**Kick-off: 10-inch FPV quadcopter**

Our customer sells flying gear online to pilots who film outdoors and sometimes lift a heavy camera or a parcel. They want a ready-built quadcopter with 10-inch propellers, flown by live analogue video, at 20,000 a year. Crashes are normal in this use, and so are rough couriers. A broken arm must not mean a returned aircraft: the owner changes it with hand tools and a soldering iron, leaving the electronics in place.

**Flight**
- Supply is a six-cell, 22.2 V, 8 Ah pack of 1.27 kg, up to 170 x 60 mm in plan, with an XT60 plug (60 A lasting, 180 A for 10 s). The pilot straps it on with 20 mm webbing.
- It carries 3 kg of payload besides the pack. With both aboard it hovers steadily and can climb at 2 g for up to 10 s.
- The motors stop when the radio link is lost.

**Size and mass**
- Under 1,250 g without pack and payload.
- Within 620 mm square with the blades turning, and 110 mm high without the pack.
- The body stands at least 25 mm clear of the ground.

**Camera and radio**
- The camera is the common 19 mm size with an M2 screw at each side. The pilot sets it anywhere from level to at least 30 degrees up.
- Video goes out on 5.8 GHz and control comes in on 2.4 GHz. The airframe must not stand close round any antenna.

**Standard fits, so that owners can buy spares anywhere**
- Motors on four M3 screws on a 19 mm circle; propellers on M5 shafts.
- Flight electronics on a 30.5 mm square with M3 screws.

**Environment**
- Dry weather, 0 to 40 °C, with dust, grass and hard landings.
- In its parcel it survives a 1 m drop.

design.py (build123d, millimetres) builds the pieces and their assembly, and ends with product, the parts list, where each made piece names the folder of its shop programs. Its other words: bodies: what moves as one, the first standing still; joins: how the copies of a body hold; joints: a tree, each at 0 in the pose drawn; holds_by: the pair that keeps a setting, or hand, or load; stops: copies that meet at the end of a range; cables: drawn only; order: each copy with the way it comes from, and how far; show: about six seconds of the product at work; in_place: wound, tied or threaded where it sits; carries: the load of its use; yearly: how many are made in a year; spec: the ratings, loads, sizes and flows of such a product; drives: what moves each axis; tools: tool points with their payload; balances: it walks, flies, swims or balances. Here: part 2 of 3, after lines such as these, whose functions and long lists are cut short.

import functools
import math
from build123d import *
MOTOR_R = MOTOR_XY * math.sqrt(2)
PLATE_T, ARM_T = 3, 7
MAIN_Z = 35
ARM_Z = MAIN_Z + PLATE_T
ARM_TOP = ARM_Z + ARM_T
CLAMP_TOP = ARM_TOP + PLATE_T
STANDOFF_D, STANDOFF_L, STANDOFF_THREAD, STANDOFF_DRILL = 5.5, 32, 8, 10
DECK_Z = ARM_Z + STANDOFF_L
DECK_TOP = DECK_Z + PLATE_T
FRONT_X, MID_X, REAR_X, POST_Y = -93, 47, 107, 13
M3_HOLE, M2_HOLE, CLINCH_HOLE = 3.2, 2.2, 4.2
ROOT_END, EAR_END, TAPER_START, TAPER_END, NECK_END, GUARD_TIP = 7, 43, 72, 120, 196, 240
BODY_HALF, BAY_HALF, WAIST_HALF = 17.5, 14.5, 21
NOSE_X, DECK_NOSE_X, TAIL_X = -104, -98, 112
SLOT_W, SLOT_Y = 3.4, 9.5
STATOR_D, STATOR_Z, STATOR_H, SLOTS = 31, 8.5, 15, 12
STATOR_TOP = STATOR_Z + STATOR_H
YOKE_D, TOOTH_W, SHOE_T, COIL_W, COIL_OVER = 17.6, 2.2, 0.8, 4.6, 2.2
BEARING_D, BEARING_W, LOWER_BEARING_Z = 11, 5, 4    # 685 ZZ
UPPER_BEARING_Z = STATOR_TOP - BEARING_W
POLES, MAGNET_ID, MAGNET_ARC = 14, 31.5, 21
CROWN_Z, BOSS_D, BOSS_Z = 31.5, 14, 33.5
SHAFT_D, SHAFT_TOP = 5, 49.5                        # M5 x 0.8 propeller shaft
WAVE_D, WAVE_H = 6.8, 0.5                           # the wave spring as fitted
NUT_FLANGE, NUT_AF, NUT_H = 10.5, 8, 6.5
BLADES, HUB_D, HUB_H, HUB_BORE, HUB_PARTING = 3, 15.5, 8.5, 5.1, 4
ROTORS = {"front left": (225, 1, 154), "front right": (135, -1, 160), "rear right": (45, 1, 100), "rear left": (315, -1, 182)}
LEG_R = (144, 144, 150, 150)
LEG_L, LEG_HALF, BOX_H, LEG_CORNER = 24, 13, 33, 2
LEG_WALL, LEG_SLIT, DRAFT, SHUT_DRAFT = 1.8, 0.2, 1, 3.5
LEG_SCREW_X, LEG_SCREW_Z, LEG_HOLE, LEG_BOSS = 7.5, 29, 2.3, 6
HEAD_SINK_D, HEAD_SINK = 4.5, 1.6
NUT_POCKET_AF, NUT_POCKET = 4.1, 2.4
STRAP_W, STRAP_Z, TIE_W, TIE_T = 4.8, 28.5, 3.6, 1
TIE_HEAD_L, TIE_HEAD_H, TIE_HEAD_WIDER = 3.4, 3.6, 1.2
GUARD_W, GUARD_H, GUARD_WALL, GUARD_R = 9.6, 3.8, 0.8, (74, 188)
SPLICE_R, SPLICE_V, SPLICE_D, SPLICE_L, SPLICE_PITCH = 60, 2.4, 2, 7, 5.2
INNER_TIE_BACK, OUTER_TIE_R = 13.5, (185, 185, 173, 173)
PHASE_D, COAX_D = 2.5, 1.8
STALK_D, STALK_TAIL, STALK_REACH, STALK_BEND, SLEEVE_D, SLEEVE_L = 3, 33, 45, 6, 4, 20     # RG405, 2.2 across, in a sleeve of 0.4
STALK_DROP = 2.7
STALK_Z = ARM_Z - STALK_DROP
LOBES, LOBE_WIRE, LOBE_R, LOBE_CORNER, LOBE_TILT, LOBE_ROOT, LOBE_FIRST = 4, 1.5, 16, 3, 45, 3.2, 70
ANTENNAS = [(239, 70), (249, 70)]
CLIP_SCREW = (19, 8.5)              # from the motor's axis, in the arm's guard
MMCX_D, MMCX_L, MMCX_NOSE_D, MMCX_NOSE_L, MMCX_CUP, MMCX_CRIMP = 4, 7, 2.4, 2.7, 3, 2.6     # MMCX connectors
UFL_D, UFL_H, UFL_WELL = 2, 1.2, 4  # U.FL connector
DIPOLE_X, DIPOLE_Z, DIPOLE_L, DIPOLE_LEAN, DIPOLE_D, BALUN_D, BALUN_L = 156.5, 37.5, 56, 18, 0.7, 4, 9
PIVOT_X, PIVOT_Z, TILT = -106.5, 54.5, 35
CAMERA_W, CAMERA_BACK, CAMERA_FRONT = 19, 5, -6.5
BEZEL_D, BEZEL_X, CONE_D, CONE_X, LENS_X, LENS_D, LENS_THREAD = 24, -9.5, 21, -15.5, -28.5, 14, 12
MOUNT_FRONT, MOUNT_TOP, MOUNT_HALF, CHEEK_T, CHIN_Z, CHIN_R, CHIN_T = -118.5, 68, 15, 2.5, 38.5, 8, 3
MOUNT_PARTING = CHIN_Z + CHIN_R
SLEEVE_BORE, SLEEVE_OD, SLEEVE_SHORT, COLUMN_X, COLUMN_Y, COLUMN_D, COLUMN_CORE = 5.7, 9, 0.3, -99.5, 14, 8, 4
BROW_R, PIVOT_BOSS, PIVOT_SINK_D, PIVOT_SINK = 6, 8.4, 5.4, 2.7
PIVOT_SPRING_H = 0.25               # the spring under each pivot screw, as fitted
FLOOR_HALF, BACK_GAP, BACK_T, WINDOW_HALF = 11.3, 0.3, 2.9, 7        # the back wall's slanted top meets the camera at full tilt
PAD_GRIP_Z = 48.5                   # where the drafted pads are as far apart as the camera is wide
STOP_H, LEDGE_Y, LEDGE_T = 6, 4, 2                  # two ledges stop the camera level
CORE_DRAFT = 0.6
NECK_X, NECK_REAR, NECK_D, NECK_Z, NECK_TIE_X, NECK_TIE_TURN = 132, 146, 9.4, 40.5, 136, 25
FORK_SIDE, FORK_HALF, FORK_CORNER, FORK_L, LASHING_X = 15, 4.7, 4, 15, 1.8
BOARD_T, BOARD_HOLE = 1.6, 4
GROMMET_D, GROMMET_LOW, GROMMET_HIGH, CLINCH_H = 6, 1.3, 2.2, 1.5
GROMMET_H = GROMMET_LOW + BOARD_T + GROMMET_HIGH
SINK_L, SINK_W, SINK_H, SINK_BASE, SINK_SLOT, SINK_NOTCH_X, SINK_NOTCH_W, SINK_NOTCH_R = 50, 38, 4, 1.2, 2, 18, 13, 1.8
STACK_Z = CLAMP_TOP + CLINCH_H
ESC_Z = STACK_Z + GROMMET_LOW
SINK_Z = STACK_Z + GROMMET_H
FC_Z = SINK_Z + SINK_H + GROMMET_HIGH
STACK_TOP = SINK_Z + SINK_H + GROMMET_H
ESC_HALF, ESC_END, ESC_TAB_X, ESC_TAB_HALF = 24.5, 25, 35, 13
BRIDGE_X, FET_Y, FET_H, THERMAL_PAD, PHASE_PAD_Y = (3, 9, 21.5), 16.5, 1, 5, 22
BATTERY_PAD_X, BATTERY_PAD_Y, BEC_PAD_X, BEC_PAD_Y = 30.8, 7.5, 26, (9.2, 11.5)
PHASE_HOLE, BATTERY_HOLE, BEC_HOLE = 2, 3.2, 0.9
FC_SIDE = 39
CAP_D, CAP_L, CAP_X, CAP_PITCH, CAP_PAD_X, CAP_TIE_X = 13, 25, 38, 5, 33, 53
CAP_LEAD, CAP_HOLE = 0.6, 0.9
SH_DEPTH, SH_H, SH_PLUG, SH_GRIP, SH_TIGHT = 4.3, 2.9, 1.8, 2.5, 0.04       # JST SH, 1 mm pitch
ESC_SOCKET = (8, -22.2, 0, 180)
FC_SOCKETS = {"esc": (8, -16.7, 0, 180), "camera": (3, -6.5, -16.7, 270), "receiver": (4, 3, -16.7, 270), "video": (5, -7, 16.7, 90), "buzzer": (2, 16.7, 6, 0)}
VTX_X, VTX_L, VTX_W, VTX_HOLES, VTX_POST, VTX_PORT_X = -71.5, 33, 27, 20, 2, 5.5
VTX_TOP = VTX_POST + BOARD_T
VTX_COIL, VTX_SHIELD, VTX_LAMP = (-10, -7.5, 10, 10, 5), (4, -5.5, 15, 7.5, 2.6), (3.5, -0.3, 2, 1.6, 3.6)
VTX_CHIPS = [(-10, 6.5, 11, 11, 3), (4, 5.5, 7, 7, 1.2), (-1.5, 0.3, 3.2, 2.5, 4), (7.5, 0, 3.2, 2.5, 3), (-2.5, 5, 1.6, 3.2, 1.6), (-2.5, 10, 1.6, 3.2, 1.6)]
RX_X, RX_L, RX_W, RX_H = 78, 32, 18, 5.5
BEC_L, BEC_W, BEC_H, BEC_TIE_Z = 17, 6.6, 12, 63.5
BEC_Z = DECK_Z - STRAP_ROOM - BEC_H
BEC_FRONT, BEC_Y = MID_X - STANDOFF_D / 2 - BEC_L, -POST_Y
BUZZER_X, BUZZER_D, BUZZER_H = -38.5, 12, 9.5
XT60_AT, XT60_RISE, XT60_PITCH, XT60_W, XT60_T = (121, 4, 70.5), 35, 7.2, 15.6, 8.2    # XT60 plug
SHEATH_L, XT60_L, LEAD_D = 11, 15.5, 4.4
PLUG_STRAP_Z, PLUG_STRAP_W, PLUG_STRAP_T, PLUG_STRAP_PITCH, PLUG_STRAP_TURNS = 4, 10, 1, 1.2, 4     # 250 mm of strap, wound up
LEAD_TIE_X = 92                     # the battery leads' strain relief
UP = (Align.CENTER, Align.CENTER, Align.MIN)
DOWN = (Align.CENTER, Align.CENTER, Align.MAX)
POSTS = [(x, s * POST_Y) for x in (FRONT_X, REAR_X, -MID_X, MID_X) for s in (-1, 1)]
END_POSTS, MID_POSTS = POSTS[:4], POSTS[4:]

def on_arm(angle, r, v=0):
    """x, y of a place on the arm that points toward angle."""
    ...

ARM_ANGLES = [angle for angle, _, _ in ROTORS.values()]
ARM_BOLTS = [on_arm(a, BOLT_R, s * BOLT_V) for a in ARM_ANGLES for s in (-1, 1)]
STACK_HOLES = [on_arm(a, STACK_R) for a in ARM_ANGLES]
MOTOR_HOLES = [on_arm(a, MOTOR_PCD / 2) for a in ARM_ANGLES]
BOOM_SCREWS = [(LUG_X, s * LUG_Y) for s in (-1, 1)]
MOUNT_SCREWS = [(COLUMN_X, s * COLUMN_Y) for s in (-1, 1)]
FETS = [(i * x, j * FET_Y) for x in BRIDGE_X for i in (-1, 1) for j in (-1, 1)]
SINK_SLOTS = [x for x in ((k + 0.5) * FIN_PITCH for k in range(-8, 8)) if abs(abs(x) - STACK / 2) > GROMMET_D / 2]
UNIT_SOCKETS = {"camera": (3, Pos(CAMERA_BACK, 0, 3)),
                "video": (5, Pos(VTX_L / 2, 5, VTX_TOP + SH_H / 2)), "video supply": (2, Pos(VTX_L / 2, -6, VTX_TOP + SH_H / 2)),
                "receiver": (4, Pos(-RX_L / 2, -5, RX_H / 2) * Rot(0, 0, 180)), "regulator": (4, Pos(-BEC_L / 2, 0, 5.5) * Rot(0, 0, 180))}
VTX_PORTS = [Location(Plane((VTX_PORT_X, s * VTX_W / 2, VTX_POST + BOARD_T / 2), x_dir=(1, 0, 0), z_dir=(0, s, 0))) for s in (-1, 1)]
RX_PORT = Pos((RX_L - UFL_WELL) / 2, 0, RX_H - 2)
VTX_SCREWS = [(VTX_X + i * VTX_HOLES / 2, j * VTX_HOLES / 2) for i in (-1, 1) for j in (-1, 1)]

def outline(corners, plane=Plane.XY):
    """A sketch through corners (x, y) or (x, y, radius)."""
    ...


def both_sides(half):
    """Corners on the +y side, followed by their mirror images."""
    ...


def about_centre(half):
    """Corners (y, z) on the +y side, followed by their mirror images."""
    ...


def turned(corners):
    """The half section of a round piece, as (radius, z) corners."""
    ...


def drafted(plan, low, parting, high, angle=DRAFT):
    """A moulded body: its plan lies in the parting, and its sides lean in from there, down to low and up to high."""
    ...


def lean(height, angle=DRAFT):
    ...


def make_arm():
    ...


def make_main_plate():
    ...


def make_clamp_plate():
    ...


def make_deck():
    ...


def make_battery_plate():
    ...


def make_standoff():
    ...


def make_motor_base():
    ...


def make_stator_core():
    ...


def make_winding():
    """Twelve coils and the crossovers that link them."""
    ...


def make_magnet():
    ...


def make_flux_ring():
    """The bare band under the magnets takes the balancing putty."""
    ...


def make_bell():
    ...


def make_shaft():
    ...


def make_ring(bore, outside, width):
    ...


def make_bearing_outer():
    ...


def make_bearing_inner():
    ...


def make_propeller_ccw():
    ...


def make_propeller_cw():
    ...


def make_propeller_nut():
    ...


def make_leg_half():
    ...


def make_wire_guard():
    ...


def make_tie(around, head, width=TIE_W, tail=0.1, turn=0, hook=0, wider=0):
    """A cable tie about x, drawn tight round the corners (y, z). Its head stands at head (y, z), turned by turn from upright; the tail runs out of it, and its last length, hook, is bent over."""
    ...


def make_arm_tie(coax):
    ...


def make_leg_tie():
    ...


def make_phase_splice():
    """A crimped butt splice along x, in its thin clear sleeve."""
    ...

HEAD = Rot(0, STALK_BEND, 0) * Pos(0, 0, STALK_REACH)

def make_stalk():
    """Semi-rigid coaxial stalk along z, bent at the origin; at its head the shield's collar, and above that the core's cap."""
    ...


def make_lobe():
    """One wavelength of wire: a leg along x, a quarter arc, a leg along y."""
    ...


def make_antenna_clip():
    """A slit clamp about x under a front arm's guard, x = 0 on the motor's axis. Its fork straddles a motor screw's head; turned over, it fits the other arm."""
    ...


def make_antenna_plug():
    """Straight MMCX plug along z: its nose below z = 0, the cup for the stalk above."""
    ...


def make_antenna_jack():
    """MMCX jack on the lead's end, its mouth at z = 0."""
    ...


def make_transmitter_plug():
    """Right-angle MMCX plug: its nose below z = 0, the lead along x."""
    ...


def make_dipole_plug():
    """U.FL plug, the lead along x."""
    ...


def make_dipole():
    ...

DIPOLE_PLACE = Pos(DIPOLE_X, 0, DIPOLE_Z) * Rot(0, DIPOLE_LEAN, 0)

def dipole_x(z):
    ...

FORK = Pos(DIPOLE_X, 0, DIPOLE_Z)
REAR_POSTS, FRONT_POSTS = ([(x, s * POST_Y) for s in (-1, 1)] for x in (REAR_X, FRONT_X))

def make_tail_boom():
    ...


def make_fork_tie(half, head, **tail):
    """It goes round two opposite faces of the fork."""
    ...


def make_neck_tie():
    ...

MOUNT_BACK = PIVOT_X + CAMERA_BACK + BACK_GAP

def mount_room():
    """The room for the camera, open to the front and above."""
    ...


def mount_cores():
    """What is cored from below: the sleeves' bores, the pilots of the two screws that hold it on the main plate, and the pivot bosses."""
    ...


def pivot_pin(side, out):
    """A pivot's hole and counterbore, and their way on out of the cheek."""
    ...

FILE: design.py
def make_camera_mount():
    floor, ledge, rise, back = CHIN_Z + CHIN_T, PIVOT_Z - CAMERA_W / 2, MOUNT_TOP - MOUNT_PARTING, MOUNT_BACK + BACK_T
    ledge_x, boss = PIVOT_X - CAMERA_W / 2 * math.tan(math.radians(TILT / 2)), PIVOT_BOSS / 2
    tilted = lambda s: (PIVOT_X + on_arm(-TILT, CAMERA_BACK, s)[0], PIVOT_Z + on_arm(-TILT, CAMERA_BACK, s)[1])     # a place on the camera's back at full tilt
    with BuildPart() as mount:
        extrude(outline([(back - lean(CHIN_R), CHIN_Z), (back, MOUNT_PARTING), (back - lean(rise), MOUNT_TOP), (MOUNT_FRONT + lean(rise), MOUNT_TOP, BROW_R),
                         (MOUNT_FRONT, MOUNT_PARTING), (MOUNT_FRONT + lean(CHIN_R), CHIN_Z, CHIN_R - 0.2)], Plane.XZ), MOUNT_HALF, both=True)
        extrude(outline(about_centre([(MOUNT_HALF - lean(CHIN_R), CHIN_Z), (MOUNT_HALF, MOUNT_PARTING), (MOUNT_HALF - lean(rise), MOUNT_TOP)]), Plane.YZ), MOUNT_FRONT - 1, both=True, mode=Mode.INTERSECT)
        for column, post in zip(MOUNT_SCREWS, FRONT_POSTS):
            add(drafted(Pos(*column) * Face(Wire.make_circle(COLUMN_D / 2)), ARM_Z, MOUNT_PARTING, MOUNT_TOP, CORE_DRAFT))
            add(drafted(Pos(*post) * Face(Wire.make_circle(SLEEVE_OD / 2)), ARM_Z, MOUNT_PARTING, DECK_Z - SLEEVE_SHORT, CORE_DRAFT))
        add(mount_room(), mode=Mode.SUBTRACT)
        with BuildSketch(Plane.XY.offset(MOUNT_PARTING)):               # window for the plug
            with Locations((back, 0)):
                Rectangle(3 * BACK_T, 2 * WINDOW_HALF)
        extrude(amount=rise + 1, taper=-DRAFT, mode=Mode.SUBTRACT)
        stop = [tilted(0), tilted(STOP_H), (back + 1, tilted(STOP_H)[1]), (back + 1, MOUNT_TOP + 1), (tilted(0)[0], MOUNT_TOP + 1)]
        with BuildPart(mode=Mode.SUBTRACT):
            extrude(outline(stop, Plane.XZ), CAMERA_W, both=True)
            extrude(outline(about_centre([(CAMERA_W / 2 + 0.1, MOUNT_PARTING), (CAMERA_W / 2 + 0.1 + lean(rise + 1), MOUNT_TOP + 1)]), Plane.YZ), MOUNT_FRONT, both=True, mode=Mode.INTERSECT)
        with BuildPart():                                               # the pads that the camera's sides rub on
            pad = [(PIVOT_X - boss - lean(PIVOT_Z + boss - floor), floor), (MOUNT_BACK + 1, floor), (MOUNT_BACK + 1, PIVOT_Z + boss), (PIVOT_X - boss, PIVOT_Z + boss, boss)]
            extrude(outline(pad, Plane.XZ), MOUNT_HALF - 1, both=True)
            gap = [(CAMERA_W / 2 + lean(z - PAD_GRIP_Z, CORE_DRAFT), z) for z in (CHIN_Z, MOUNT_TOP)]
            extrude(outline(about_centre(gap), Plane.YZ), MOUNT_FRONT, both=True, mode=Mode.SUBTRACT)
        for side in (1, -1):
            rib = [(ledge_x - 2.2, floor), (ledge_x + (ledge - floor) / math.tan(math.radians(TILT)), floor), (ledge_x, ledge), (ledge_x - 2, ledge)]
            extrude(Pos(0, side * LEDGE_Y, 0) * outline(rib, Plane.XZ), LEDGE_T / 2, both=True)
            add(pivot_pin(side, 3), mode=Mode.SUBTRACT)
        with Locations(*[(x, y + math.copysign(0.5, y), MOUNT_TOP) for x, y in MOUNT_SCREWS]):      # the columns are cored from above, so that they don't sink
            Cone(COLUMN_CORE / 2 - lean(rise, CORE_DRAFT), COLUMN_CORE / 2, rise - 1, align=DOWN, mode=Mode.SUBTRACT)
        add(mount_cores(), mode=Mode.SUBTRACT)
    return mount.part


def make_camera():
    with BuildPart() as camera:
        with BuildSketch(Plane.YZ.offset(CAMERA_FRONT)):
            RectangleRounded(CAMERA_W, CAMERA_W, 2)
        extrude(amount=CAMERA_BACK - CAMERA_FRONT)
        revolve(outline([(CAMERA_FRONT, 0), (CAMERA_FRONT, BEZEL_D / 2), (BEZEL_X, BEZEL_D / 2, 0.6), (BEZEL_X, CONE_D / 2), (BEZEL_X - 2.5, CONE_D / 2), (CONE_X, LENS_D / 2 + 0.5),
                         (CONE_X, LENS_THREAD / 2), (BEZEL_X, LENS_THREAD / 2), (BEZEL_X, 0)]), Axis.X)
        for side in (1, -1):
            with Locations(Plane((0, side * CAMERA_W / 2, 0), z_dir=(0, side, 0))):
                Hole(1, 4)
        add(plugged("camera"), mode=Mode.SUBTRACT)
    return camera.part


def make_lens():
    r, t = LENS_D / 2, LENS_THREAD / 2
    with BuildPart() as lens:
        revolve(outline([(BEZEL_X - 1, 0), (BEZEL_X - 1, t), (CONE_X, t), (CONE_X, r - 0.3), (CONE_X - 4, r - 0.3, 0.5), (CONE_X - 4, t - 0.6), (LENS_X + 6, t - 0.6), (LENS_X + 6, r, 0.5),
                         (LENS_X, r, 0.6), (LENS_X, t - 0.5), (LENS_X + 1.5, t - 0.5), (LENS_X + 1.5, 0)]), Axis.X)
    return lens.part


def make_lens_glass():
    with BuildPart() as glass:
        with BuildSketch():
            with BuildLine():
                rim = Polyline((LENS_X + 0.2, 0), (LENS_X + 1.5, 0), (LENS_X + 1.5, LENS_THREAD / 2 - 0.5), (LENS_X + 1.1, LENS_THREAD / 2 - 0.5))
                TangentArc(rim @ 0, rim @ 1, tangent=(0, 1))
            make_face()
        revolve(axis=Axis.X)
    return glass.part


# ---------------------------------------------------------------- electronics
ESC_OUTLINE = both_sides([(-ESC_END, ESC_HALF, 1.5), (ESC_END, ESC_HALF, 1.5), (ESC_END, ESC_TAB_HALF, 1), (ESC_TAB_X, ESC_TAB_HALF, 2)])
FC_OUTLINE = both_sides([(-FC_SIDE / 2, FC_SIDE / 2, 3), (FC_SIDE / 2, FC_SIDE / 2, 3)])


def make_board(corners, lead_holes=()):
    with BuildPart() as board:
        extrude(outline(corners), BOARD_T, dir=(0, 0, 1))
        with Locations(*STACK_HOLES):
            Cylinder(BOARD_HOLE / 2, BOARD_T, align=UP, mode=Mode.SUBTRACT)
        for x, y, d in lead_holes:
            with Locations((x, y)):
                Cylinder(d / 2, BOARD_T, align=UP, mode=Mode.SUBTRACT)
    return board.part


def make_speed_controller():
    right = [(s * x, PHASE_PAD_Y, PHASE_HOLE) for x in BRIDGE_X for s in (-1, 1)] + [(BATTERY_PAD_X, BATTERY_PAD_Y, BATTERY_HOLE), (CAP_PAD_X, CAP_PITCH / 2, CAP_HOLE)]
    return make_board(ESC_OUTLINE, both_sides(right) + [(BEC_PAD_X, y, BEC_HOLE) for y in BEC_PAD_Y])


def make_flight_controller():
    return make_board(FC_OUTLINE)


# The extruded section, as (x, z): the grommets bear on its two wide ribs
SINK_SECTION = [(SINK_L / 2, SINK_H), (SINK_L / 2, 0), (-SINK_L / 2, 0), (-SINK_L / 2, SINK_H),
                *[(x + side * SINK_SLOT / 2, z) for x in SINK_SLOTS for side, z in ((-1, SINK_H), (-1, SINK_BASE), (1, SINK_BASE), (1, SINK_H))]]


def make_heat_sink():
    """It lies over the speed controller's transistors. It is notched at both ends, so that it clears the harness socket either way round."""
    with BuildPart() as sink:
        extrude(outline(SINK_SECTION, Plane.XZ), SINK_W / 2, both=True)
        with BuildSketch():
            with GridLocations(SINK_L, 0, 2, 1):
                RectangleRounded(SINK_L - 2 * SINK_NOTCH_X, SINK_NOTCH_W, SINK_NOTCH_R)
        extrude(amount=SINK_H, mode=Mode.SUBTRACT)
        with Locations(*STACK_HOLES):
            Hole(M3_HOLE / 2)
    return sink.part


def make_thermal_pad():
    """As it is squeezed between a transistor and the heat sink."""
    with BuildPart() as pad:
        Box(THERMAL_PAD, THERMAL_PAD, GROMMET_HIGH - FET_H, align=DOWN)
    return pad.part


def make_grommet():
    r, neck, top = GROMMET_D / 2, BOARD_HOLE / 2, GROMMET_LOW + BOARD_T
    with BuildPart() as grommet:
        revolve(turned([(1.5, 0), (r, 0), (r, GROMMET_LOW), (neck, GROMMET_LOW), (neck, top), (r, top), (r, GROMMET_H, 0.5), (1.5, GROMMET_H)]), Axis.Z)
    return grommet.part


def make_socket(poles):
    """JST SH side-entry socket with its keyed plug in it; the mouth looks along +x."""
    with BuildPart() as socket:
        Box(SH_DEPTH, poles + 2, SH_H, align=UP)
        with Locations((SH_DEPTH / 2, 0, SH_H / 2)):
            Box(SH_PLUG, poles + 1, SH_H - 0.8, align=(Align.MIN, Align.CENTER, Align.CENTER))
    return socket.part


def make_harness_plug(poles, under=0):
    """JST SH plug in a unit's socket, whose mouth is at x = 0; a rib keys it."""
    with BuildPart() as plug:
        with BuildSketch(Plane.YZ.offset(-SH_GRIP)):
            Rectangle(poles + 1 - under, SH_H - 0.8 - under)
            with Locations((poles / 2, 0.3)):
                Rectangle(1.4, 0.6)
        extrude(amount=SH_GRIP + SH_PLUG)
    return plug.part


def plugged(name):
    """The hollow of a unit's socket, which grips its plug."""
    poles, place = UNIT_SOCKETS[name]
    return place * make_harness_plug(poles, SH_TIGHT)


def make_capacitor():
    """It lies along x on z = 0, its leads bent down to the speed controller."""
    r, board = CAP_D / 2, ESC_Z - CLAMP_TOP - 0.5
    with BuildPart() as capacitor:
        with Locations(Pos(0, 0, r) * Rot(0, 90, 0)):
            Cylinder(r, CAP_L, align=UP)
        fillet(capacitor.edges().filter_by(GeomType.CIRCLE), 1)
        for y in (-CAP_PITCH / 2, CAP_PITCH / 2):
            with BuildLine() as lead:
                FilletPolyline((1, y, r), (CAP_PAD_X - CAP_X, y, r), (CAP_PAD_X - CAP_X, y, board), radius=1)
            with BuildSketch(Plane((1, y, r), z_dir=(1, 0, 0))):
                Circle(CAP_LEAD / 2)
            sweep(path=lead.line)
    return capacitor.part


def make_video_transmitter():
    """An open board on four tapped posts, with its chips, two harness sockets and an MMCX jack on each side."""
    with BuildPart() as unit:
        with GridLocations(VTX_HOLES, VTX_HOLES, 2, 2):
            Cylinder(2, VTX_POST, align=UP)
        with BuildSketch(Plane.XY.offset(VTX_POST)):
            RectangleRounded(VTX_L, VTX_W, 2)
        extrude(amount=BOARD_T)
        with GridLocations(VTX_HOLES, VTX_HOLES, 2, 2):
            Cylinder(1, VTX_TOP, align=UP, mode=Mode.SUBTRACT)
        for chip in VTX_CHIPS:
            add(make_transmitter_part(*chip))
        for name in ("video", "video supply"):
            poles, place = UNIT_SOCKETS[name]
            with Locations(place):
                Box(SH_DEPTH, poles + 2, SH_H, align=(Align.MAX, Align.CENTER, Align.CENTER))
            add(plugged(name), mode=Mode.SUBTRACT)
        with Locations(*VTX_PORTS):
            Box(MMCX_D, MMCX_D, MMCX_D, align=DOWN)
            Cylinder(MMCX_NOSE_D / 2, MMCX_NOSE_L, align=DOWN, mode=Mode.SUBTRACT)
    return unit.part


def make_transmitter_part(x, y, length, width, height):
    with BuildPart() as part:
        with BuildSketch(Plane.XY.offset(VTX_TOP)):
            with Locations((x, y)):
                RectangleRounded(length, width, min(length, width) / 8)
        extrude(amount=height)
    return part.part


def make_sleeved(length, width, height, socket):
    """A small board in heat-shrink sleeve."""
    with BuildPart() as unit:
        Box(length, width, height, align=UP)
        fillet(unit.edges().filter_by(Axis.Z) + unit.edges().group_by(Axis.Z)[-1], 1.2)
        add(plugged(socket), mode=Mode.SUBTRACT)
    return unit.part


def make_receiver():
    with BuildPart() as unit:
        add(make_sleeved(RX_L, RX_W, RX_H, "receiver"))
        with Locations(RX_PORT):
            Box(UFL_WELL, UFL_WELL, RX_H, align=UP, mode=Mode.SUBTRACT)
            Cylinder(UFL_D / 2, UFL_H, align=UP)
    return unit.part


def make_buzzer():
    with BuildPart() as buzzer:
        Cylinder(BUZZER_D / 2, BUZZER_H, align=UP)
        fillet(buzzer.edges().sort_by(Axis.Z)[-1], 0.8)
        with Locations((0, 0, BUZZER_H)):
            Hole(1, 2)
    return buzzer.part


def xt60_section(grow):
    w, t = XT60_W / 2 + grow, XT60_T / 2 + grow
    return outline([(-w, -t, 0.6), (w - 2.6, -t, 0.6), (w, -t + 2.6, 0.6), (w, t - 2.6, 0.6), (w - 2.6, t, 0.6), (-w, t, 0.6)])


def make_battery_plug():
    """XT60 male, along z from its sheath; the two cut corners key it."""
    with BuildPart() as plug:
        extrude(xt60_section(-0.4), 3, dir=(0, 0, 1))
        extrude(Plane.XY.offset(3) * xt60_section(0), XT60_L - 3, dir=(0, 0, 1))
        extrude(Plane.XY.offset(XT60_L) * xt60_section(-0.9), 8, dir=(0, 0, -1), mode=Mode.SUBTRACT)
        with Locations((0, 0, XT60_L - 8)), GridLocations(XT60_PITCH, 0, 2, 1):
            Cylinder(1.75, 7, align=UP)
    return plug.part


def make_plug_sheath():
    with BuildPart() as sheath:
        extrude(xt60_section(0.2), SHEATH_L / 2, dir=(0, 0, -1))
        with BuildSketch():
            SlotOverall(XT60_W - 1, XT60_T - 0.6)
        extrude(amount=-SHEATH_L)
    return sheath.part


def make_plug_strap():
    """Wound round the plug, as on the ground; in flight it ties the plug up to the pack's rear webbing, away from the dipole."""
    w, t = XT60_W / 2, XT60_T / 2

    def wound(out):
        """Corners of the strap's inner face, or with out of its outer face, from the end that lies on the plug."""
        corners = [(1 - w, -t - out)]
        for turn in range(PLUG_STRAP_TURNS):
            g = turn * PLUG_STRAP_PITCH + out
            corners += [(w + g, -t - g, g + 0.5), (w + g, t + g, g + 0.5), (-w - g, t + g, g + 0.5), (-w - g, -t - g - PLUG_STRAP_PITCH, g + 0.5)]
        return corners[:-1] + [(-w - g, -t)]

    with BuildPart() as strap:
        extrude(outline(wound(0) + wound(PLUG_STRAP_T)[::-1]), PLUG_STRAP_W, dir=(0, 0, 1))
    return strap.part


# ---------------------------------------------------------------- standard parts
def make_screw(d, length, head_d, head_h, key, form):
    r, h = d / 2, head_d / 2
    head = {"cap": [(r, 0), (h, 0), (h, head_h, 0.1 * d), (0, head_h)],
            "button": [(r, 0), (h, 0), (h, 0.15 * head_h), (0.8 * h, 0.65 * head_h), (0.45 * h, head_h), (0, head_h)],
            "sunk": [(r, -head_h), (h, 0), (0, 0)]}[form]
    with BuildPart() as screw:
        revolve(turned([(0, -length), (r - 0.3, -length), (r, 0.3 - length)] + head), Axis.Z)
        with BuildSketch(Plane.XY.offset(head[-1][1])):
            RegularPolygon(key / 2, 6, major_radius=False)
        extrude(amount=-0.6 * head_h, mode=Mode.SUBTRACT)
    return screw.part


def make_button_screw(length):
    return make_screw(3, length, 5.7, 1.65, 2, "button")


def make_tapping_screw(d, length, head_d, head_h):
    with BuildPart() as screw:
        revolve(turned([(0, -length), (0.2, -length), (d / 2, 0.8 * d - length), (d / 2, 0), (head_d / 2, 0), (head_d / 2, head_h, 0.8), (0, head_h)]), Axis.Z)
        with Locations((0, 0, head_h)):
            for turn in (0, 90):
                Box(d, 0.5, head_h / 2, rotation=(0, 0, turn), align=DOWN, mode=Mode.SUBTRACT)
    return screw.part


def make_nut(d, flats, height, collar=0):
    with BuildPart() as nut:
        with BuildSketch():
            RegularPolygon(flats / 2, 6, major_radius=False)
        extrude(amount=height)
        if collar:
            Cylinder(flats / 2 - 0.2, height + collar, align=UP)
        Cylinder(d / 2, height + collar, align=UP, mode=Mode.SUBTRACT)
    return nut.part


def make_press_nut():
    with BuildPart() as nut:
        revolve(turned([(1.5, -0.9), (CLINCH_HOLE / 2, -0.9), (CLINCH_HOLE / 2, 0), (3.15, 0), (3.15, CLINCH_H), (1.5, CLINCH_H)]), Axis.Z)
    return nut.part


# ---------------------------------------------------------------- places
FLIP = Rot(180, 0, 0)
ARMS = [Rot(0, 0, angle) for angle in ARM_ANGLES]
FRONT_ARMS = ARMS[:2]
MOTORS = [arm * Pos(MOTOR_R, 0, ARM_TOP) for arm in ARMS]
SPINNERS = [Pos(*on_arm(angle, MOTOR_R), ARM_TOP) * Rot(0, 0, blade) for angle, _, blade in ROTORS.values()]
LEG_SIDES = [arm * Pos(r, 0, 0) * Rot(0, 0, turn) * Rot(90, 0, 0) for arm, r in zip(ARMS, LEG_R) for turn in (0, 180)]
STALKS = [arm * Pos(r, 0, STALK_Z) * Rot(0, 90, 0) * Rot(0, 0, roll) for arm, (r, roll) in zip(FRONT_ARMS, ANTENNAS)]
STALK_PLUGS = [stalk * Pos(0, 0, MMCX_CUP - MMCX_L - STALK_TAIL) for stalk in STALKS]
CLIP_SCREWS = [motor * Pos(CLIP_SCREW[0], side * CLIP_SCREW[1], 0) for motor, side in zip(MOTORS, (1, -1))]
LOBE_PLACES = [stalk * HEAD * Rot(0, 0, LOBE_FIRST + k * 360 / LOBES) * Rot(180 - LOBE_TILT, 0, 0) for stalk in STALKS for k in range(LOBES)]
TIE_ARMS = [(arm, Rot(0, 0, 180 * (name == "front right"))) for arm, name in zip(ARMS, ROTORS)]        # the front arms' ties mirror each other
TIE_PLACES = [arm * Pos(r, 0, 0) * turn for (arm, turn), leg, outer in zip(TIE_ARMS, LEG_R, OUTER_TIE_R) for r in (leg - INNER_TIE_BACK, outer)]
CAMERA = Pos(PIVOT_X, 0, PIVOT_Z)
TRANSMITTER, RECEIVER, REGULATOR = Pos(VTX_X, 0, ARM_Z), Pos(RX_X, 0, ARM_Z), Pos(BEC_FRONT + BEC_L / 2, BEC_Y, BEC_Z)
UNITS = {"camera": CAMERA, "video": TRANSMITTER, "video supply": TRANSMITTER, "receiver": RECEIVER, "regulator": REGULATOR}
PLUGS = {name: UNITS[name] * place for name, (_, place) in UNIT_SOCKETS.items()}
PIVOTS = [CAMERA * Rot(turn, 0, 0) * Pos(0, 0, MOUNT_HALF - PIVOT_SINK) for turn in (90, -90)]
XT60 = Pos(*XT60_AT) * Rot(0, 90 - XT60_RISE, 0) * Rot(0, 0, 90) * Pos(0, 0, SHEATH_L)


def socket_place(socket, board_z):
    _, x, y, way = socket
    return Pos(x, y, board_z + BOARD_T) * Rot(0, 0, way)


if __name__ == "__main__":
    arm, standoff, press_nut, grommet = make_arm(), make_standoff(), make_press_nut(), make_grommet()
    base, core, winding, magnet, flux_ring, bell, shaft = make_motor_base(), make_stator_core(), make_winding(), make_magnet(), make_flux_ring(), make_bell(), make_shaft()
    outer, inner, washer = make_bearing_outer(), make_bearing_inner(), make_ring(M3_HOLE, 7, 0.5)
    preload_spring, wave_spring = make_ring(SHAFT_D + 0.1, WAVE_D, WAVE_H), make_ring(M2_HOLE, 5, PIVOT_SPRING_H)
    ccw, cw, propeller_nut = make_propeller_ccw(), make_propeller_cw(), make_propeller_nut()
    leg, guard, splice = make_leg_half(), make_wire_guard(), make_phase_splice()
    stalk, lobe, clip = make_stalk(), make_lobe(), make_antenna_clip()
    button = {length: make_button_screw(length) for length in (6, 8, 12, 35)}
    bolt, sunk = make_screw(3, 16, 5.5, 3, 2.5, "cap"), make_screw(3, 12, 6.72, 1.86, 2, "sunk")
    leg_screw, locknut, m2 = make_screw(2, 25, 3.8, 2, 1.5, "cap"), make_nut(3, 5.5, 2.4, 1.6), make_screw(2, 6, 3.8, 2, 1.5, "cap")
    clip_screw, clip_washer, small_nut = make_screw(2, 16, 3.8, 2, 1.5, "cap"), make_ring(M2_HOLE, 5, 0.3), make_nut(2, 4, 1.6, 0.6)
    antenna_plug, antenna_jack, transmitter_plug, thermal_pad = make_antenna_plug(), make_antenna_jack(), make_transmitter_plug(), make_thermal_pad()
    front_tie, rear_tie, strap = make_arm_tie(True), make_arm_tie(False), make_leg_tie()
    inner_lashing = make_fork_tie(FORK_HALF, (-FORK_HALF, -FORK_SIDE / 4), turn=90)
    outer_lashing = make_fork_tie(FORK_HALF + TIE_T, (FORK_HALF - 1, FORK_SIDE / 2 + TIE_HEAD_L / 2 + 0.5), tail=9, turn=90, hook=5)
    regulator_tie = make_tie(about_centre([(BEC_W / 2, MID_X + STANDOFF_D / 2, BEC_W / 2 - 0.1), (BEC_W / 2, BEC_FRONT, 1.2)]), (0, MID_X + STANDOFF_D / 2 + 0.5))
    rib_half, leads_half = (SLOT_Y - SLOT_W) / 2, LEAD_D + 0.1
    lead_tie = make_tie(about_centre([(rib_half, DECK_TOP), (rib_half, DECK_Z), (leads_half, DECK_Z - 1.2), (leads_half, DECK_Z - leads_half, 2)]), (leads_half + 2.2, DECK_Z - LEAD_D))
    tapping_screw = make_tapping_screw(2.2, 9.5, 4.2, 1.8)
    sockets = {poles: make_socket(poles) for poles in (2, 3, 4, 5, 8)}
    plugs = {poles: make_harness_plug(poles) for poles in (2, 3, 4, 5)}
    bearing_z = (LOWER_BEARING_Z, UPPER_BEARING_Z)

    assembly = Compound(children=[
        Pos(0, 0, MAIN_Z) * make_main_plate(),  # Main plate-1
        *[place * (Pos(0, 0, ARM_TOP) * FLIP if k % 2 else Pos(0, 0, ARM_Z)) * arm for k, place in enumerate(ARMS)],  # Arm
        Pos(0, 0, ARM_TOP) * make_clamp_plate(),  # Clamp plate-1
        Pos(0, 0, DECK_Z) * make_deck(),  # Deck-1
        Pos(0, 0, DECK_TOP) * make_battery_plate(),  # Battery plate-1
        *[Pos(x, y, CLAMP_TOP) * press_nut for x, y in ARM_BOLTS + STACK_HOLES],  # Press nut
        *[Pos(x, y, MAIN_Z) * FLIP * bolt for x, y in ARM_BOLTS],  # Arm bolt
        *[Pos(x, y, MAIN_Z - 0.5) * washer for x, y in STACK_HOLES],  # Stack washer
        *[Pos(x, y, MAIN_Z - 0.5) * FLIP * button[35] for x, y in STACK_HOLES],  # Stack screw
        *[Pos(x, y, ARM_Z) * standoff for x, y in POSTS],  # Standoff
        *[Pos(x, y, MAIN_Z) * FLIP * button[8] for x, y in POSTS],  # Frame screw
        *[Pos(x, y, DECK_TOP) * button[8] for x, y in END_POSTS],  # Frame screw
        *[Pos(x, y, DECK_TOP + PLATE_T) * sunk for x, y in MID_POSTS],  # Battery plate screw
        *[place * base for place in MOTORS],  # Motor base
        *[place * core for place in MOTORS],  # Stator core
        *[place * winding for place in MOTORS],  # Stator winding
        *[place * Pos(0, 0, z) * outer for place in MOTORS for z in bearing_z],  # Bearing outer ring
        *[place * Pos(0, 0, z) * inner for place in SPINNERS for z in bearing_z],  # Bearing inner ring
        *[place * bell for place in SPINNERS],  # Bell
        *[place * flux_ring for place in SPINNERS],  # Flux ring
        *[place * Rot(0, 0, k * 360 / POLES) * magnet for place in SPINNERS for k in range(POLES)],  # Magnet
        *[place * shaft for place in SPINNERS],  # Shaft
        *[place * Pos(0, 0, STATOR_TOP) * preload_spring for place in SPINNERS],  # Bearing wave spring
        *[place * Pos(0, 0, LOWER_BEARING_Z - 0.5) * washer for place in SPINNERS],  # Shaft washer
        *[place * Pos(0, 0, LOWER_BEARING_Z - 0.5) * FLIP * button[6] for place in SPINNERS],  # Shaft screw
        *[place * Pos(0, 0, BOSS_Z) * ccw for place in SPINNERS[::2]],  # Propeller CCW
        *[place * Pos(0, 0, BOSS_Z) * cw for place in SPINNERS[1::2]],  # Propeller CW
        *[place * Pos(0, 0, BOSS_Z + HUB_H) * propeller_nut for place in SPINNERS],  # Propeller nut
        *[place * Pos(x, y, -ARM_T) * FLIP * button[12] for place in MOTORS for x, y in MOTOR_HOLES],  # Motor screw
        *[place * leg for place in LEG_SIDES],  # Leg half
        *[place * Pos(LEG_SCREW_X, LEG_SCREW_Z, LEG_HALF - HEAD_SINK) * leg_screw for place in LEG_SIDES],  # Leg screw
        *[place * Pos(LEG_SCREW_X, LEG_SCREW_Z, NUT_POCKET - LEG_HALF) * FLIP * small_nut for place in LEG_SIDES],  # Leg nut
        *[place * Pos(GUARD_R[0], 0, ARM_TOP) * guard for place in ARMS],  # Wire guard
        *[place * Pos(SPLICE_R, (-1) ** n * SPLICE_V + k * SPLICE_PITCH, ARM_TOP + PHASE_D / 2) * splice for n, place in enumerate(ARMS) for k in (-1, 0, 1)],  # Phase splice
        *[place * Pos(r, 0, 0) * turn * strap for (place, turn), r in zip(TIE_ARMS, LEG_R)],  # Leg tie
        *[place * front_tie for place in TIE_PLACES[:4]],  # Front arm tie
        *[place * rear_tie for place in TIE_PLACES[4:]],  # Rear arm tie

        *[place * Pos(0, 0, -ARM_T - STALK_DROP) * Rot(turn, 0, 0) * clip for place, turn in zip(MOTORS, (0, 180))],  # Antenna clip
        *[place * clip_screw for place in CLIP_SCREWS],  # Clip screw
        *[place * Pos(0, 0, -ARM_T - 2 * STALK_DROP) * FLIP * clip_washer for place in CLIP_SCREWS],  # Clip washer
        *[place * Pos(0, 0, -ARM_T - 2 * STALK_DROP - 0.3) * FLIP * small_nut for place in CLIP_SCREWS],  # Clip nut
        *[place * stalk for place in STALKS],  # Antenna stalk
        *[place * antenna_plug for place in STALK_PLUGS],  # Antenna plug
        *[place * antenna_jack for place in STALK_PLUGS],  # Antenna jack
        *[place * lobe for place in LOBE_PLACES],  # Antenna lobe
        make_tail_boom(),  # Tail boom-1
        *[Pos(x, y, MAIN_Z) * FLIP * tapping_screw for x, y in BOOM_SCREWS],  # Boom screw
        DIPOLE_PLACE * make_dipole(),  # Dipole-1
        Pos(NECK_TIE_X, 0, NECK_Z) * make_neck_tie(),  # Neck tie-1
        FORK * Rot(0, -45, 0) * Pos(LASHING_X, 0, 0) * inner_lashing,  # Inner dipole tie-1
        FORK * Rot(0, 45, 0) * Pos(-LASHING_X / 2, 0, 0) * outer_lashing,  # Outer dipole tie-1
        RECEIVER * RX_PORT * make_dipole_plug(),  # Dipole plug-1
        make_camera_mount(),  # Camera mount-1
        *[Pos(x, y, MAIN_Z) * FLIP * tapping_screw for x, y in MOUNT_SCREWS],  # Mount screw
        CAMERA * make_camera(),  # Camera-1
        CAMERA * make_lens(),  # Lens-1
        CAMERA * make_lens_glass(),  # Lens glass-1
        *[place * wave_spring for place in PIVOTS],  # Camera wave spring
        *[place * Pos(0, 0, PIVOT_SPRING_H) * m2 for place in PIVOTS],  # Camera screw
        Pos(0, 0, ESC_Z) * make_speed_controller(),  # Speed controller-1
        Pos(0, 0, SINK_Z) * make_heat_sink(),  # Heat sink-1
        *[Pos(x, y, SINK_Z) * thermal_pad for x, y in FETS],  # Thermal pad
        Pos(0, 0, FC_Z) * make_flight_controller(),  # Flight controller-1
        *[Pos(x, y, z) * Rot(turn, 0, 0) * grommet for z, turn in ((STACK_Z, 0), (STACK_TOP, 180)) for x, y in STACK_HOLES],  # Grommet
        *[Pos(x, y, STACK_TOP) * locknut for x, y in STACK_HOLES],  # Stack nut
        socket_place(ESC_SOCKET, ESC_Z) * sockets[8],  # Stack socket-1
        socket_place(FC_SOCKETS["esc"], FC_Z) * sockets[8],  # Stack socket-2
        socket_place(FC_SOCKETS["camera"], FC_Z) * sockets[3],  # Camera socket-1
        socket_place(FC_SOCKETS["video"], FC_Z) * sockets[5],  # Video socket-1
        socket_place(FC_SOCKETS["receiver"], FC_Z) * sockets[4],  # Receiver socket-1
        socket_place(FC_SOCKETS["buzzer"], FC_Z) * sockets[2],  # Buzzer socket-1
        Pos(CAP_X, 0, CLAMP_TOP) * make_capacitor(),  # Capacitor-1
        Pos(CAP_TIE_X, 0, 0) * make_tie(about_centre([(CAP_D / 2, CLAMP_TOP + CAP_D, CAP_D / 2 - 0.1), (CAP_D / 2, ARM_TOP)]), (CAP_D / 2 + 1.7, CLAMP_TOP + 3)),  # Capacitor tie-1
        TRANSMITTER * make_video_transmitter(),  # Video transmitter-1
        TRANSMITTER * make_transmitter_part(*VTX_COIL),  # Transmitter coil-1
        TRANSMITTER * make_transmitter_part(*VTX_SHIELD),  # Transmitter shield-1
        TRANSMITTER * make_transmitter_part(*VTX_LAMP),  # Transmitter lamp-1
        *[TRANSMITTER * port * transmitter_plug for port in VTX_PORTS],  # Transmitter plug
        *[Pos(x, y, MAIN_Z) * FLIP * m2 for x, y in VTX_SCREWS],  # Transmitter screw
        RECEIVER * make_receiver(),  # Receiver-1
        Pos(RX_X, 0, 0) * make_tie(about_centre([(RX_W / 2, ARM_Z + RX_H), (BAY_HALF, ARM_Z), (BAY_HALF, MAIN_Z)]), (-RX_W / 2 - 3, ARM_Z + 2), STRAP_W),  # Receiver tie-1
        REGULATOR * make_sleeved(BEC_L, BEC_W, BEC_H, "regulator"),  # Video regulator-1
        PLUGS["camera"] * plugs[3],  # Camera plug-1
        PLUGS["video"] * plugs[5],  # Video plug-1
        *[PLUGS[name] * plugs[4] for name in ("receiver", "regulator")],  # Module plug
        PLUGS["video supply"] * plugs[2],  # Supply plug-1
        Pos(0, BEC_Y, BEC_TIE_Z) * Rot(0, 90, 0) * regulator_tie,  # Regulator tie-1
        Pos(LEAD_TIE_X, SLOT_Y / 2, 0) * lead_tie,  # Lead tie-1
        Pos(BUZZER_X, 0, CLAMP_TOP) * make_buzzer(),  # Buzzer-1
        XT60 * make_battery_plug(),  # Battery plug-1
        XT60 * make_plug_sheath(),  # Plug sheath-1
        XT60 * Pos(0, 0, PLUG_STRAP_Z) * make_plug_strap(),  # Plug strap-1
    ])


# ---------------------------------------------------------------- wiring
def cable(d, finish, leave, points, arrive, to="frame"):
    """A cable from the frame through points; leave and arrive are its directions at the two ends."""
    points = [Vector(p) for p in points]
    ways = [Vector(leave), *((b - a) / (b - a).length ** 2 + (c - b) / (c - b).length ** 2 for a, b, c in zip(points, points[1:], points[2:])), Vector(arrive)]
    bodies = ["frame"] * (len(points) - 1) + [to]
    return {"d": d, "finish": finish + " rubber", "through": [[body, [round(v, 2) for v in p], [round(v, 3) for v in w.normalized()]] for body, p, w in zip(bodies, points, ways)]}


def mouth(socket, board_z, pole=0.0):
    """Where a wire leaves a socket's plug, and its direction."""
    _, x, y, way = socket
    dx, dy = on_arm(way, SH_DEPTH / 2 + SH_PLUG, pole)
    return (x + dx, y + dy, board_z + BOARD_T + SH_H / 2), (*on_arm(way, 1), 0)


def plug_end(name, pole=0.0):
    """Where a wire leaves the plug in a unit."""
    return (PLUGS[name] * Pos(SH_PLUG, pole, 0)).position


def phase_wires(angle):
    out, wires = (*on_arm(angle, 1), 0), []
    sx, sy = (math.copysign(1, v) for v in out[:2])
    for k, x in zip((1, 0, -1), BRIDGE_X):
        at = lambda r, pitch, z, aside=0: (*on_arm(angle, r, sx * sy * (k * pitch + aside)), z)
        pad_z, splice_z, arm_z = ESC_Z + BOARD_T + PHASE_D / 2, ARM_TOP + PHASE_D / 2, ARM_TOP + PHASE_D / 2 + 0.2
        wires.append(cable(PHASE_D, "black", out, [(sx * x, sy * PHASE_PAD_Y, pad_z), (*on_arm(angle, 39, sx * sy * (3 + k * 4)), pad_z - 0.5), at(SPLICE_R - SPLICE_L / 2, SPLICE_PITCH, splice_z, SPLICE_V)], out))
        wires.append(cable(PHASE_D, "black", out, [at(SPLICE_R + SPLICE_L / 2, SPLICE_PITCH, splice_z, SPLICE_V), *[at(r, 2.6, arm_z) for r in (GUARD_R[0], GUARD_R[0] + 10, GUARD_R[1] - 10, GUARD_R[1])],
                                                   at(MOTOR_R - STATOR_D / 2 + 3, 2.6, ARM_TOP + STATOR_Z - COIL_OVER - PHASE_D / 2)], (*out[:2], 0.3)))
    return wires


def antenna_lead(angle, tie_r, jack, port):
    side, z = math.copysign(1, on_arm(angle, 1)[1]), ARM_Z - COAX_D / 2 - 0.05
    under = [(*on_arm(angle, r), z) for r in (tie_r + 2, tie_r - 3, TAPER_START - 2, TAPER_START - 8)]
    bay = [(-41.5, side * 34, z - 0.8), (-44, side * 26, z + 0.8), (-51, side * 18.5, ARM_Z + 2.8), (TRANSMITTER * port * Pos(MMCX_L, 0, MMCX_D / 2)).position]
    return cable(COAX_D, "black", (*on_arm(angle, -1), 0), [(jack * Pos(0, 0, -MMCX_L - 2)).position] + under + bay, BACK)


def battery_lead(side, finish):
    z, y, tied_y = DECK_Z - LEAD_D / 2 - 0.05, XT60_AT[1] + side * XT60_PITCH / 2, (SLOT_Y + side * LEAD_D) / 2
    return cable(LEAD_D, finish, (0.6, 0, 1), [(BATTERY_PAD_X, side * BATTERY_PAD_Y, ESC_Z + BOARD_T), (42, side * 6.6 + 0.4, 62), (53, side * 4.4 + 1.6, 64.8), (72, tied_y + side * 0.4 - 0.4, z - 0.6),
                                               (LEAD_TIE_X - 3, tied_y, z), (LEAD_TIE_X + 3, tied_y, z), (TAIL_X - 4, y, z - 1.2), (XT60_AT[0], y, XT60_AT[2])],
                 (math.cos(math.radians(XT60_RISE)), 0, math.sin(math.radians(XT60_RISE))))


def stack_wire(pole, finish):
    """A half circle from the speed controller's socket up to the flight controller's."""
    (x, y, z), r = mouth(ESC_SOCKET, ESC_Z, pole)[0], (FC_Z - ESC_Z) / 2
    loop = [(x + dx, y, z + r + dz) for dx, dz in (on_arm(angle, r) for angle in range(270, 89, -45))]
    return cable(0.8, finish, BACK, loop + [mouth(FC_SOCKETS["esc"], FC_Z, pole)[0]], X)


def harness(socket, finishes, points, arrive, spread, to="frame"):
    """Signal wires side by side, from a socket of the flight controller."""
    wires = []
    for k, finish in enumerate(finishes):
        pole = k - (len(finishes) - 1) / 2
        start, leave = mouth(FC_SOCKETS[socket], FC_Z, pole)
        wires.append(cable(0.9, finish, leave, [start] + [Vector(p) + Vector(s) * pole for p, s in zip(points, spread)], arrive, to))
    return wires


X, Y, Z = (1, 0, 0), (0, 1, 0), (0, 0, 1)
BACK, LEFT, BELOW, SKEW = (-1, 0, 0), (0, -1, 0), (0, 0, -1), (-0.6, -0.9, 0)
STACK_WIRES = [stack_wire(k - 3.5, finish) for k, finish in enumerate(("red", "black", "yellow", "white", "white", "white", "white", "green"))]

# Supply rails
#   22.2 V (six cells, 25.2 V full): XT60, 12 AWG leads, 1000 uF across the pads, then the speed controller's shunt and two suppressors
#   The firmware reads that shunt and allows 60 A lasting and 180 A for 10 s, the plug's ratings: a hover with 3 kg takes 55 A and a climb at 2 g 157 A. One motor may draw 62 A, but not all four at once
#   The pack and its straps are the pilot's. The motors' rail has no fuse, as on all such aircraft; flight controller and video regulator have 1 A each, and the buzzer warns of a low pack. At 21.6 V the firmware also calls the pilot down by a warning in his picture
#   5 V, 2 A: step-down converter on the flight controller, for camera, receiver and buzzer; 3.3 V, 0.6 A from it, for processor and sensors. USB feeds it too; a diode keeps that off the 22.2 V rail
#   12 V, 2 A: video regulator, from the speed controller's pads, for the video transmitter
# Motors: one bridge of the speed controller each, which trips at 90 A, three 16 AWG phases, each spliced to the motor's own lead; 25 A lasting, 62 A peak; no brake and no encoder (back-EMF)
# Stack harness: battery, ground, current, four DShot signals, telemetry. Camera: 5 V, ground, video. Receiver: 5 V, ground, two CRSF lines; the dipole's lead ends in a U.FL plug
# Video transmitter: ground, video and control from the flight controller; a coaxial lead with MMCX connectors to each front antenna. Buzzer: switched by the flight controller
# Stop: disarming or a lost link takes the DShot signals away; the plug isolates
CABLES = [
    *[wire for angle in ARM_ANGLES for wire in phase_wires(angle)],
    *[antenna_lead(*lead) for lead in zip(ARM_ANGLES, OUTER_TIE_R, STALK_PLUGS, VTX_PORTS)],
    battery_lead(-1, "red"), battery_lead(1, "black"),
    *STACK_WIRES,
    *harness("camera", ("red", "black", "dark green"), [(-13.5, -27.5, 62), (-27, -22, 62.5), (-39, -11, 64), (-58, -5, 57), (-78, -4, 55.5), (-91, -1, 58), plug_end("camera")], BACK,
             [Z, (0.6, 0.9, 0), (0.6, 0.9, 0), BELOW, BELOW, LEFT, LEFT], "camera"),
    *harness("receiver", ("black", "red", "green", "blue"), [(10, -27.5, 61.5), (21, -25, 58), (32, -18.5, 52.2), (41, -10.4, 51), (47.5, -8.9, 49), (52.6, -8.4, 42), plug_end("receiver")], X,
             [Y, Y, (0, 0.7, 0.7), Z, (0.6, 0, 0.9), (0.6, 0.7, 0.9), Y]),
    *harness("video", ("black", "dark green", "dark blue"), [(-13, 26.5, 61.5), (-26, 21, 59), (-38, 10.5, 53), (-46.5, 6.5, 48.6), plug_end("video")], BACK, [LEFT, (0.6, -0.9, 0), (0.6, -0.9, 0), LEFT, LEFT]),
    *harness("buzzer", ("red", "black"), [(23.8, 4.7, 63.9), (25.1, 1.6, 64.1), (23.8, -1.5, 64.5), (20.6, -2.8, 64.9), (10, -2.4, 65.8), (-20, 0, 65.8), (-31, 0, 64), (BUZZER_X + 3, 0, CLAMP_TOP + BUZZER_H)], (-0.2, 0, -1),
             [(0.7, 0.7, 0), X, (0.7, -0.7, 0), *[LEFT] * 5]),
    *[cable(0.9, finish, Z, [(BEC_PAD_X, y, ESC_Z + BOARD_T), (BEC_PAD_X + 0.4, y - 0.6, 57.5 + k / 2), (24 - k, 4.5, 60 + k / 2), (21.8 - k, -2, 60), (21.6 - k, -7.6, 60), (22.7 - 0.7 * k, -10.4 - 0.7 * k, 60), plug_end("regulator", k - 1.5)], X)
      for k, (y, finish) in enumerate(zip(BEC_PAD_Y, ("red", "black")))],
    *[cable(0.9, finish, BACK, [plug_end("regulator", 1.5 - k), (21.2 - k * 0.7, -16.7 + k * 0.7, 60), (15.6, -21.4 + k, 59.4), (-16, -21.6 + k, 59.4), (-27, -17.5 + 1.2 * k, 59), (-38, -9.8 + 1.2 * k, 53), (-46.5, -7.6 + k, 48.6),
                                plug_end("video supply", k - 0.5)], BACK) for k, finish in enumerate(("red", "black"))],
    cable(1.2, "black", X, [(RECEIVER * RX_PORT * Pos(UFL_WELL - 1, 0, UFL_H - 0.3)).position, (NECK_X - 10, 0, NECK_Z), (dipole_x(NECK_Z) - BALUN_D / 2, 0, NECK_Z)], X),
]


# ---------------------------------------------------------------- product
def copies(name, first, last=None):
    return [f"{name}-{k}" for k in range(first, (last or first) + 1)]


def each(name, n, count):
    """The copies that belong to arm n, which has count of them."""
    return copies(name, (n - 1) * count + 1, n * count)


def put(names, way=Z, travel=40):
    return {"put": [names] if isinstance(names, str) else names, "from": list(way), "travel": travel}


def propeller(n):
    return f"Propeller {'CCW' if n % 2 else 'CW'}-{(n + 1) // 2}"


def rotor_copies(n):
    return [f"Bell-{n}", f"Flux ring-{n}", f"Shaft-{n}", f"Bearing wave spring-{n}", f"Shaft washer-{n}", f"Shaft screw-{n}", propeller(n), f"Propeller nut-{n}", *each("Magnet", n, POLES), *each("Bearing inner ring", n, 2)]


def arm_joins(n):
    front, k = n <= 2, (n - 1) % 2 + 1
    end = "Front" if front else "Rear"
    return [[f"Stator core-{n}", f"Motor base-{n}", "glue"], [f"Flux ring-{n}", f"Bell-{n}", "glue"], [f"Shaft-{n}", f"Bell-{n}", "press"],
            *[[magnet, f"Flux ring-{n}", "glue"] for magnet in each("Magnet", n, POLES)],
            *[[ring, f"Motor base-{n}", "press"] for ring in each("Bearing outer ring", n, 2)],     # a light press with retaining compound
            *[[tie, other, "tie"] for tie in each(f"{end} arm tie", k, 2) for other in (f"Arm-{n}", f"Wire guard-{n}")],
            *[[wire, f"Antenna stalk-{n}", "solder"] for wire in each("Antenna lobe", n, LOBES) if front],
            *[[f"Antenna stalk-{n}", f"Antenna clip-{n}", "clamp"], [f"Antenna plug-{n}", f"Antenna stalk-{n}", "solder"]] * front]


def lobe_way(name):
    place = LOBE_PLACES[int(name.rpartition("-")[2]) - 1]
    return tuple(((place * Pos(1, 1, 0)).position - place.position).normalized())


def arm_steps(n):
    """Motor, antenna, wires and leg of arm n."""
    angle, front = ARM_ANGLES[n - 1], n <= 2
    outer, inner, halves = each("Bearing outer ring", n, 2), each("Bearing inner ring", n, 2), each("Leg half", n, 2)
    right, left, inward = (*on_arm(angle, 0, -1), 0), (*on_arm(angle, 0, 1), 0), (*on_arm(angle, -1), 0)
    # The magnets go between the ring's teeth. When the glue has set the rotor is spun, and balanced to G6.3 with epoxy putty.
    rotor = {"group": f"rotor {n}", "steps": [put(f"Bell-{n}"), put(f"Flux ring-{n}", BELOW), put(each("Magnet", n, POLES), BELOW), put(f"Shaft-{n}", BELOW, 60)]}
    motor = {"group": f"motor {n}", "steps": [put(f"Motor base-{n}"), put([outer[0], inner[0]], BELOW), put([outer[1], inner[1]]), put([f"Stator core-{n}", f"Stator winding-{n}"]),
                                              put(f"Bearing wave spring-{n}"), rotor, put(f"@rotor {n}"), put(f"Shaft washer-{n}", BELOW), put(f"Shaft screw-{n}", BELOW)]}
    antenna = [{"group": f"antenna {n}", "steps": [put(f"Antenna stalk-{n}"), *[put(wire, lobe_way(wire)) for wire in each("Antenna lobe", n, LOBES)], put(f"Antenna clip-{n}", inward, 50), put(f"Antenna plug-{n}", inward)]},
               put(f"@antenna {n}", BELOW), put(f"Clip screw-{n}"), put(f"Clip washer-{n}", BELOW), put(f"Clip nut-{n}", BELOW), put(f"Antenna jack-{n}", inward, 6)] if front else []
    leg_screws, leg_nuts = each("Leg screw", n, 2), each("Leg nut", n, 2)
    return [*antenna, motor, put(f"@motor {n}"), put(each("Motor screw", n, 4), BELOW), put(f"Wire guard-{n}"),
            put(each("Phase splice", n, 3)),
            put(halves[0], right), put(halves[1], left), put(leg_screws[0], right), put(leg_screws[1], left), put(leg_nuts[0], left), put(leg_nuts[1], right)]


def female(d, pitch, start, end):
    return {"male": False, "d": d, "pitch": pitch, "from": list(start), "to": list(end)}


def made(folder, material, finish, **more):
    return {"folder": folder, "material": material, "finish": finish, **more}


def bought(name, material, finish, grams, **more):
    return {"bought": name, "material": material, "finish": finish, "grams": grams, **more}


def black(name):
    return {"bought": name, "finish": "blackened steel"}


# Arms and plates are routed from carbon-fibre epoxy laminate, 3K twill, 60 GPa and 600 MPa, with the fibres along the arms.
# Full thrust asks 75 MPa of an arm at its bolts, 140 at the holes' edges, and lifts its tip by 2 mm.
FRAME_SHEET = "carbon-fibre epoxy laminate"
CARBON, NYLON, ANODISED = "#17181a plastic", "#1b1c1f plastic", "#141416 anodised aluminium"
STATOR = "wound stator 3115, 12 slots, 900 rpm/V, 22.2 V, 62 A peak"
VIDEO = "video transmitter 5.8 GHz, open board with a shield that spreads its heat, two MMCX ports, 12 V 6 W"
ARM_NUMBERS = range(1, 5)
WIDE, NARROW = f"cable tie {STRAP_W} x 160", f"cable tie {TIE_W} x 100"
TIES = {"Leg tie": (4, WIDE), "Front arm tie": (4, NARROW), "Rear arm tie": (4, NARROW),
        "Capacitor tie": (1, NARROW), "Receiver tie": (1, WIDE), "Regulator tie": (1, NARROW), "Lead tie": (1, NARROW),
        "Neck tie": (1, NARROW), "Inner dipole tie": (1, NARROW), "Outer dipole tie": (1, NARROW)}
TAIL_TIES = ["Neck tie-1", "Inner dipole tie-1", "Outer dipole tie-1"]
TRANSMITTER_PARTS = ["Video transmitter-1", "Transmitter coil-1", "Transmitter shield-1", "Transmitter lamp-1"]
# each screw with what it is screwed into
THREAD_LOCKED = [*zip(copies("Shaft screw", 1, 4), copies("Shaft", 1, 4)), *zip(copies("Arm bolt", 1, 8) + copies("Stack screw", 1, 4), copies("Press nut", 1, 12)),
                 *zip(copies("Motor screw", 1, 16), [f"Motor base-{n}" for n in ARM_NUMBERS for _ in MOTOR_HOLES]),
                 *zip(copies("Frame screw", 1, 12) + copies("Battery plate screw", 1, 4), 2 * copies("Standoff", 1, 8)),
                 *[(screw, "Camera-1") for screw in copies("Camera screw", 1, 2)], *[(screw, "Video transmitter-1") for screw in copies("Transmitter screw", 1, 4)]]
# each plug with what it is pushed into
PLUGGED = [*zip(["Camera plug-1", "Video plug-1", *copies("Module plug", 1, 2)], ("Camera-1", "Video transmitter-1", "Receiver-1", "Video regulator-1")), ("Dipole plug-1", "Receiver-1"),
           *[(plug, "Video transmitter-1") for plug in ("Supply plug-1", *copies("Transmitter plug", 1, 2))], *zip(copies("Antenna jack", 1, 2), copies("Antenna plug", 1, 2))]
FC_PLUGS = ["Stack socket-2", "Camera socket-1", "Video socket-1", "Receiver socket-1", "Buzzer socket-1"]
XT60_WAY = (math.cos(math.radians(XT60_RISE)), 0, math.sin(math.radians(XT60_RISE)))
DIPOLE_WAY = (math.cos(math.radians(DIPOLE_LEAN)), 0, -math.sin(math.radians(DIPOLE_LEAN)))

product = {
    "name": "10-inch FPV quadcopter",
    "yearly": 20000,
    "pieces": {
        "Main plate": made("main_plate", FRAME_SHEET, CARBON),
        "Arm": made("arm", FRAME_SHEET, CARBON),
        "Clamp plate": made("clamp_plate", FRAME_SHEET, CARBON),
        "Deck": made("deck", FRAME_SHEET, CARBON),
        "Battery plate": made("battery_plate", FRAME_SHEET, CARBON),
        "Standoff": made("standoff", "aluminium 6061-T6", ANODISED, threads=[female(3, 0.5, (0, 0, 0), (0, 0, STANDOFF_THREAD)), female(3, 0.5, (0, 0, STANDOFF_L), (0, 0, STANDOFF_L - STANDOFF_THREAD))]),
        "Motor base": made("motor_base", "aluminium 6061-T6", ANODISED),
        "Bell": made("bell", "aluminium 6061-T6", "#565a2e anodised aluminium"),
        "Flux ring": made("flux_ring", "mild steel S235", "zinc steel"),
        "Shaft": made("shaft", "stainless steel 420", "stainless steel"),
        "Propeller CCW": made("propeller_ccw", "PA6-GF30", "#2b2c30 plastic"),
        "Propeller CW": made("propeller_cw", "PA6-GF30", "#2b2c30 plastic"),
        "Leg half": made("leg_half", "PA6-GF30", NYLON),
        "Wire guard": made("wire_guard", "PVC", NYLON),
        "Antenna clip": made("antenna_clip", "PA6", NYLON),
        "Antenna lobe": made("antenna_lobe", "copper", "black paint"),
        "Tail boom": made("tail_boom", "PA6-GF30", NYLON),
        "Camera mount": made("camera_mount", "PA6-GF30", NYLON),
        "Speed controller": made("speed_controller", "FR4", "black plastic"),
        "Flight controller": made("flight_controller", "FR4", "black plastic"),
        "Heat sink": made("heat_sink", "aluminium 6063-T6", ANODISED),
        "Thermal pad": bought("thermal pad 5 x 5 x 1.5, 6 W/mK, tacky on one side", "silicone", "grey rubber", 0.1),
        "Stator core": bought(STATOR, "electrical steel M270-35A", "dark grey paint", 35),
        "Stator winding": bought(STATOR, "copper", "#2e1c12 paint", 21),
        "Magnet": bought("arc magnet N52SH, 15 x 6 x 1.2", "neodymium", "chrome", 0.8),
        "Bearing outer ring": {"bought": "BEARING 685"},
        "Bearing inner ring": {"bought": "BEARING 685"},
        "Bearing wave spring": bought("light wave spring 5.1 x 6.8, free height 1.2, 8 N at 0.5", "stainless spring steel 301", "stainless steel", 0.03),
        "Shaft washer": {"bought": "ISO7089 M3"},
        "Shaft screw": black("ISO7380 M3x6"),
        "Propeller nut": bought("low flanged nylon-insert propeller locknut M5", "steel", "blackened steel", 1.8, threads=[female(5, 0.8, (0, 0, 0), (0, 0, NUT_H))]),
        "Press nut": {"bought": "CLINCH M3"},       # the knurled, broaching kind for laminates
        "Arm bolt": black("ISO4762 M3x16"),
        "Stack screw": black("ISO7380 M3x35"),      # threaded to the head
        "Stack washer": black("ISO7089 M3"),
        "Stack nut": black("ISO10511 M3"),
        "Frame screw": black("ISO7380 M3x8"),
        "Battery plate screw": black("ISO10642 M3x12"),
        "Motor screw": black("ISO7380 M3x12"),      # all sixteen alike; it ends 1.3 under the winding
        "Clip screw": black("ISO4762 M2x16"),
        "Clip washer": black("ISO7089 M2"),
        "Clip nut": black("ISO10511 M2"),
        "Leg screw": {"bought": "ISO4762 M2x25"},
        "Leg nut": black("ISO10511 M2"),
        "Camera wave spring": bought("light disc spring 2.2 x 5 x 0.2, free height 0.35, 40 N at 0.25", "stainless spring steel 301", "blackened steel", 0.03),
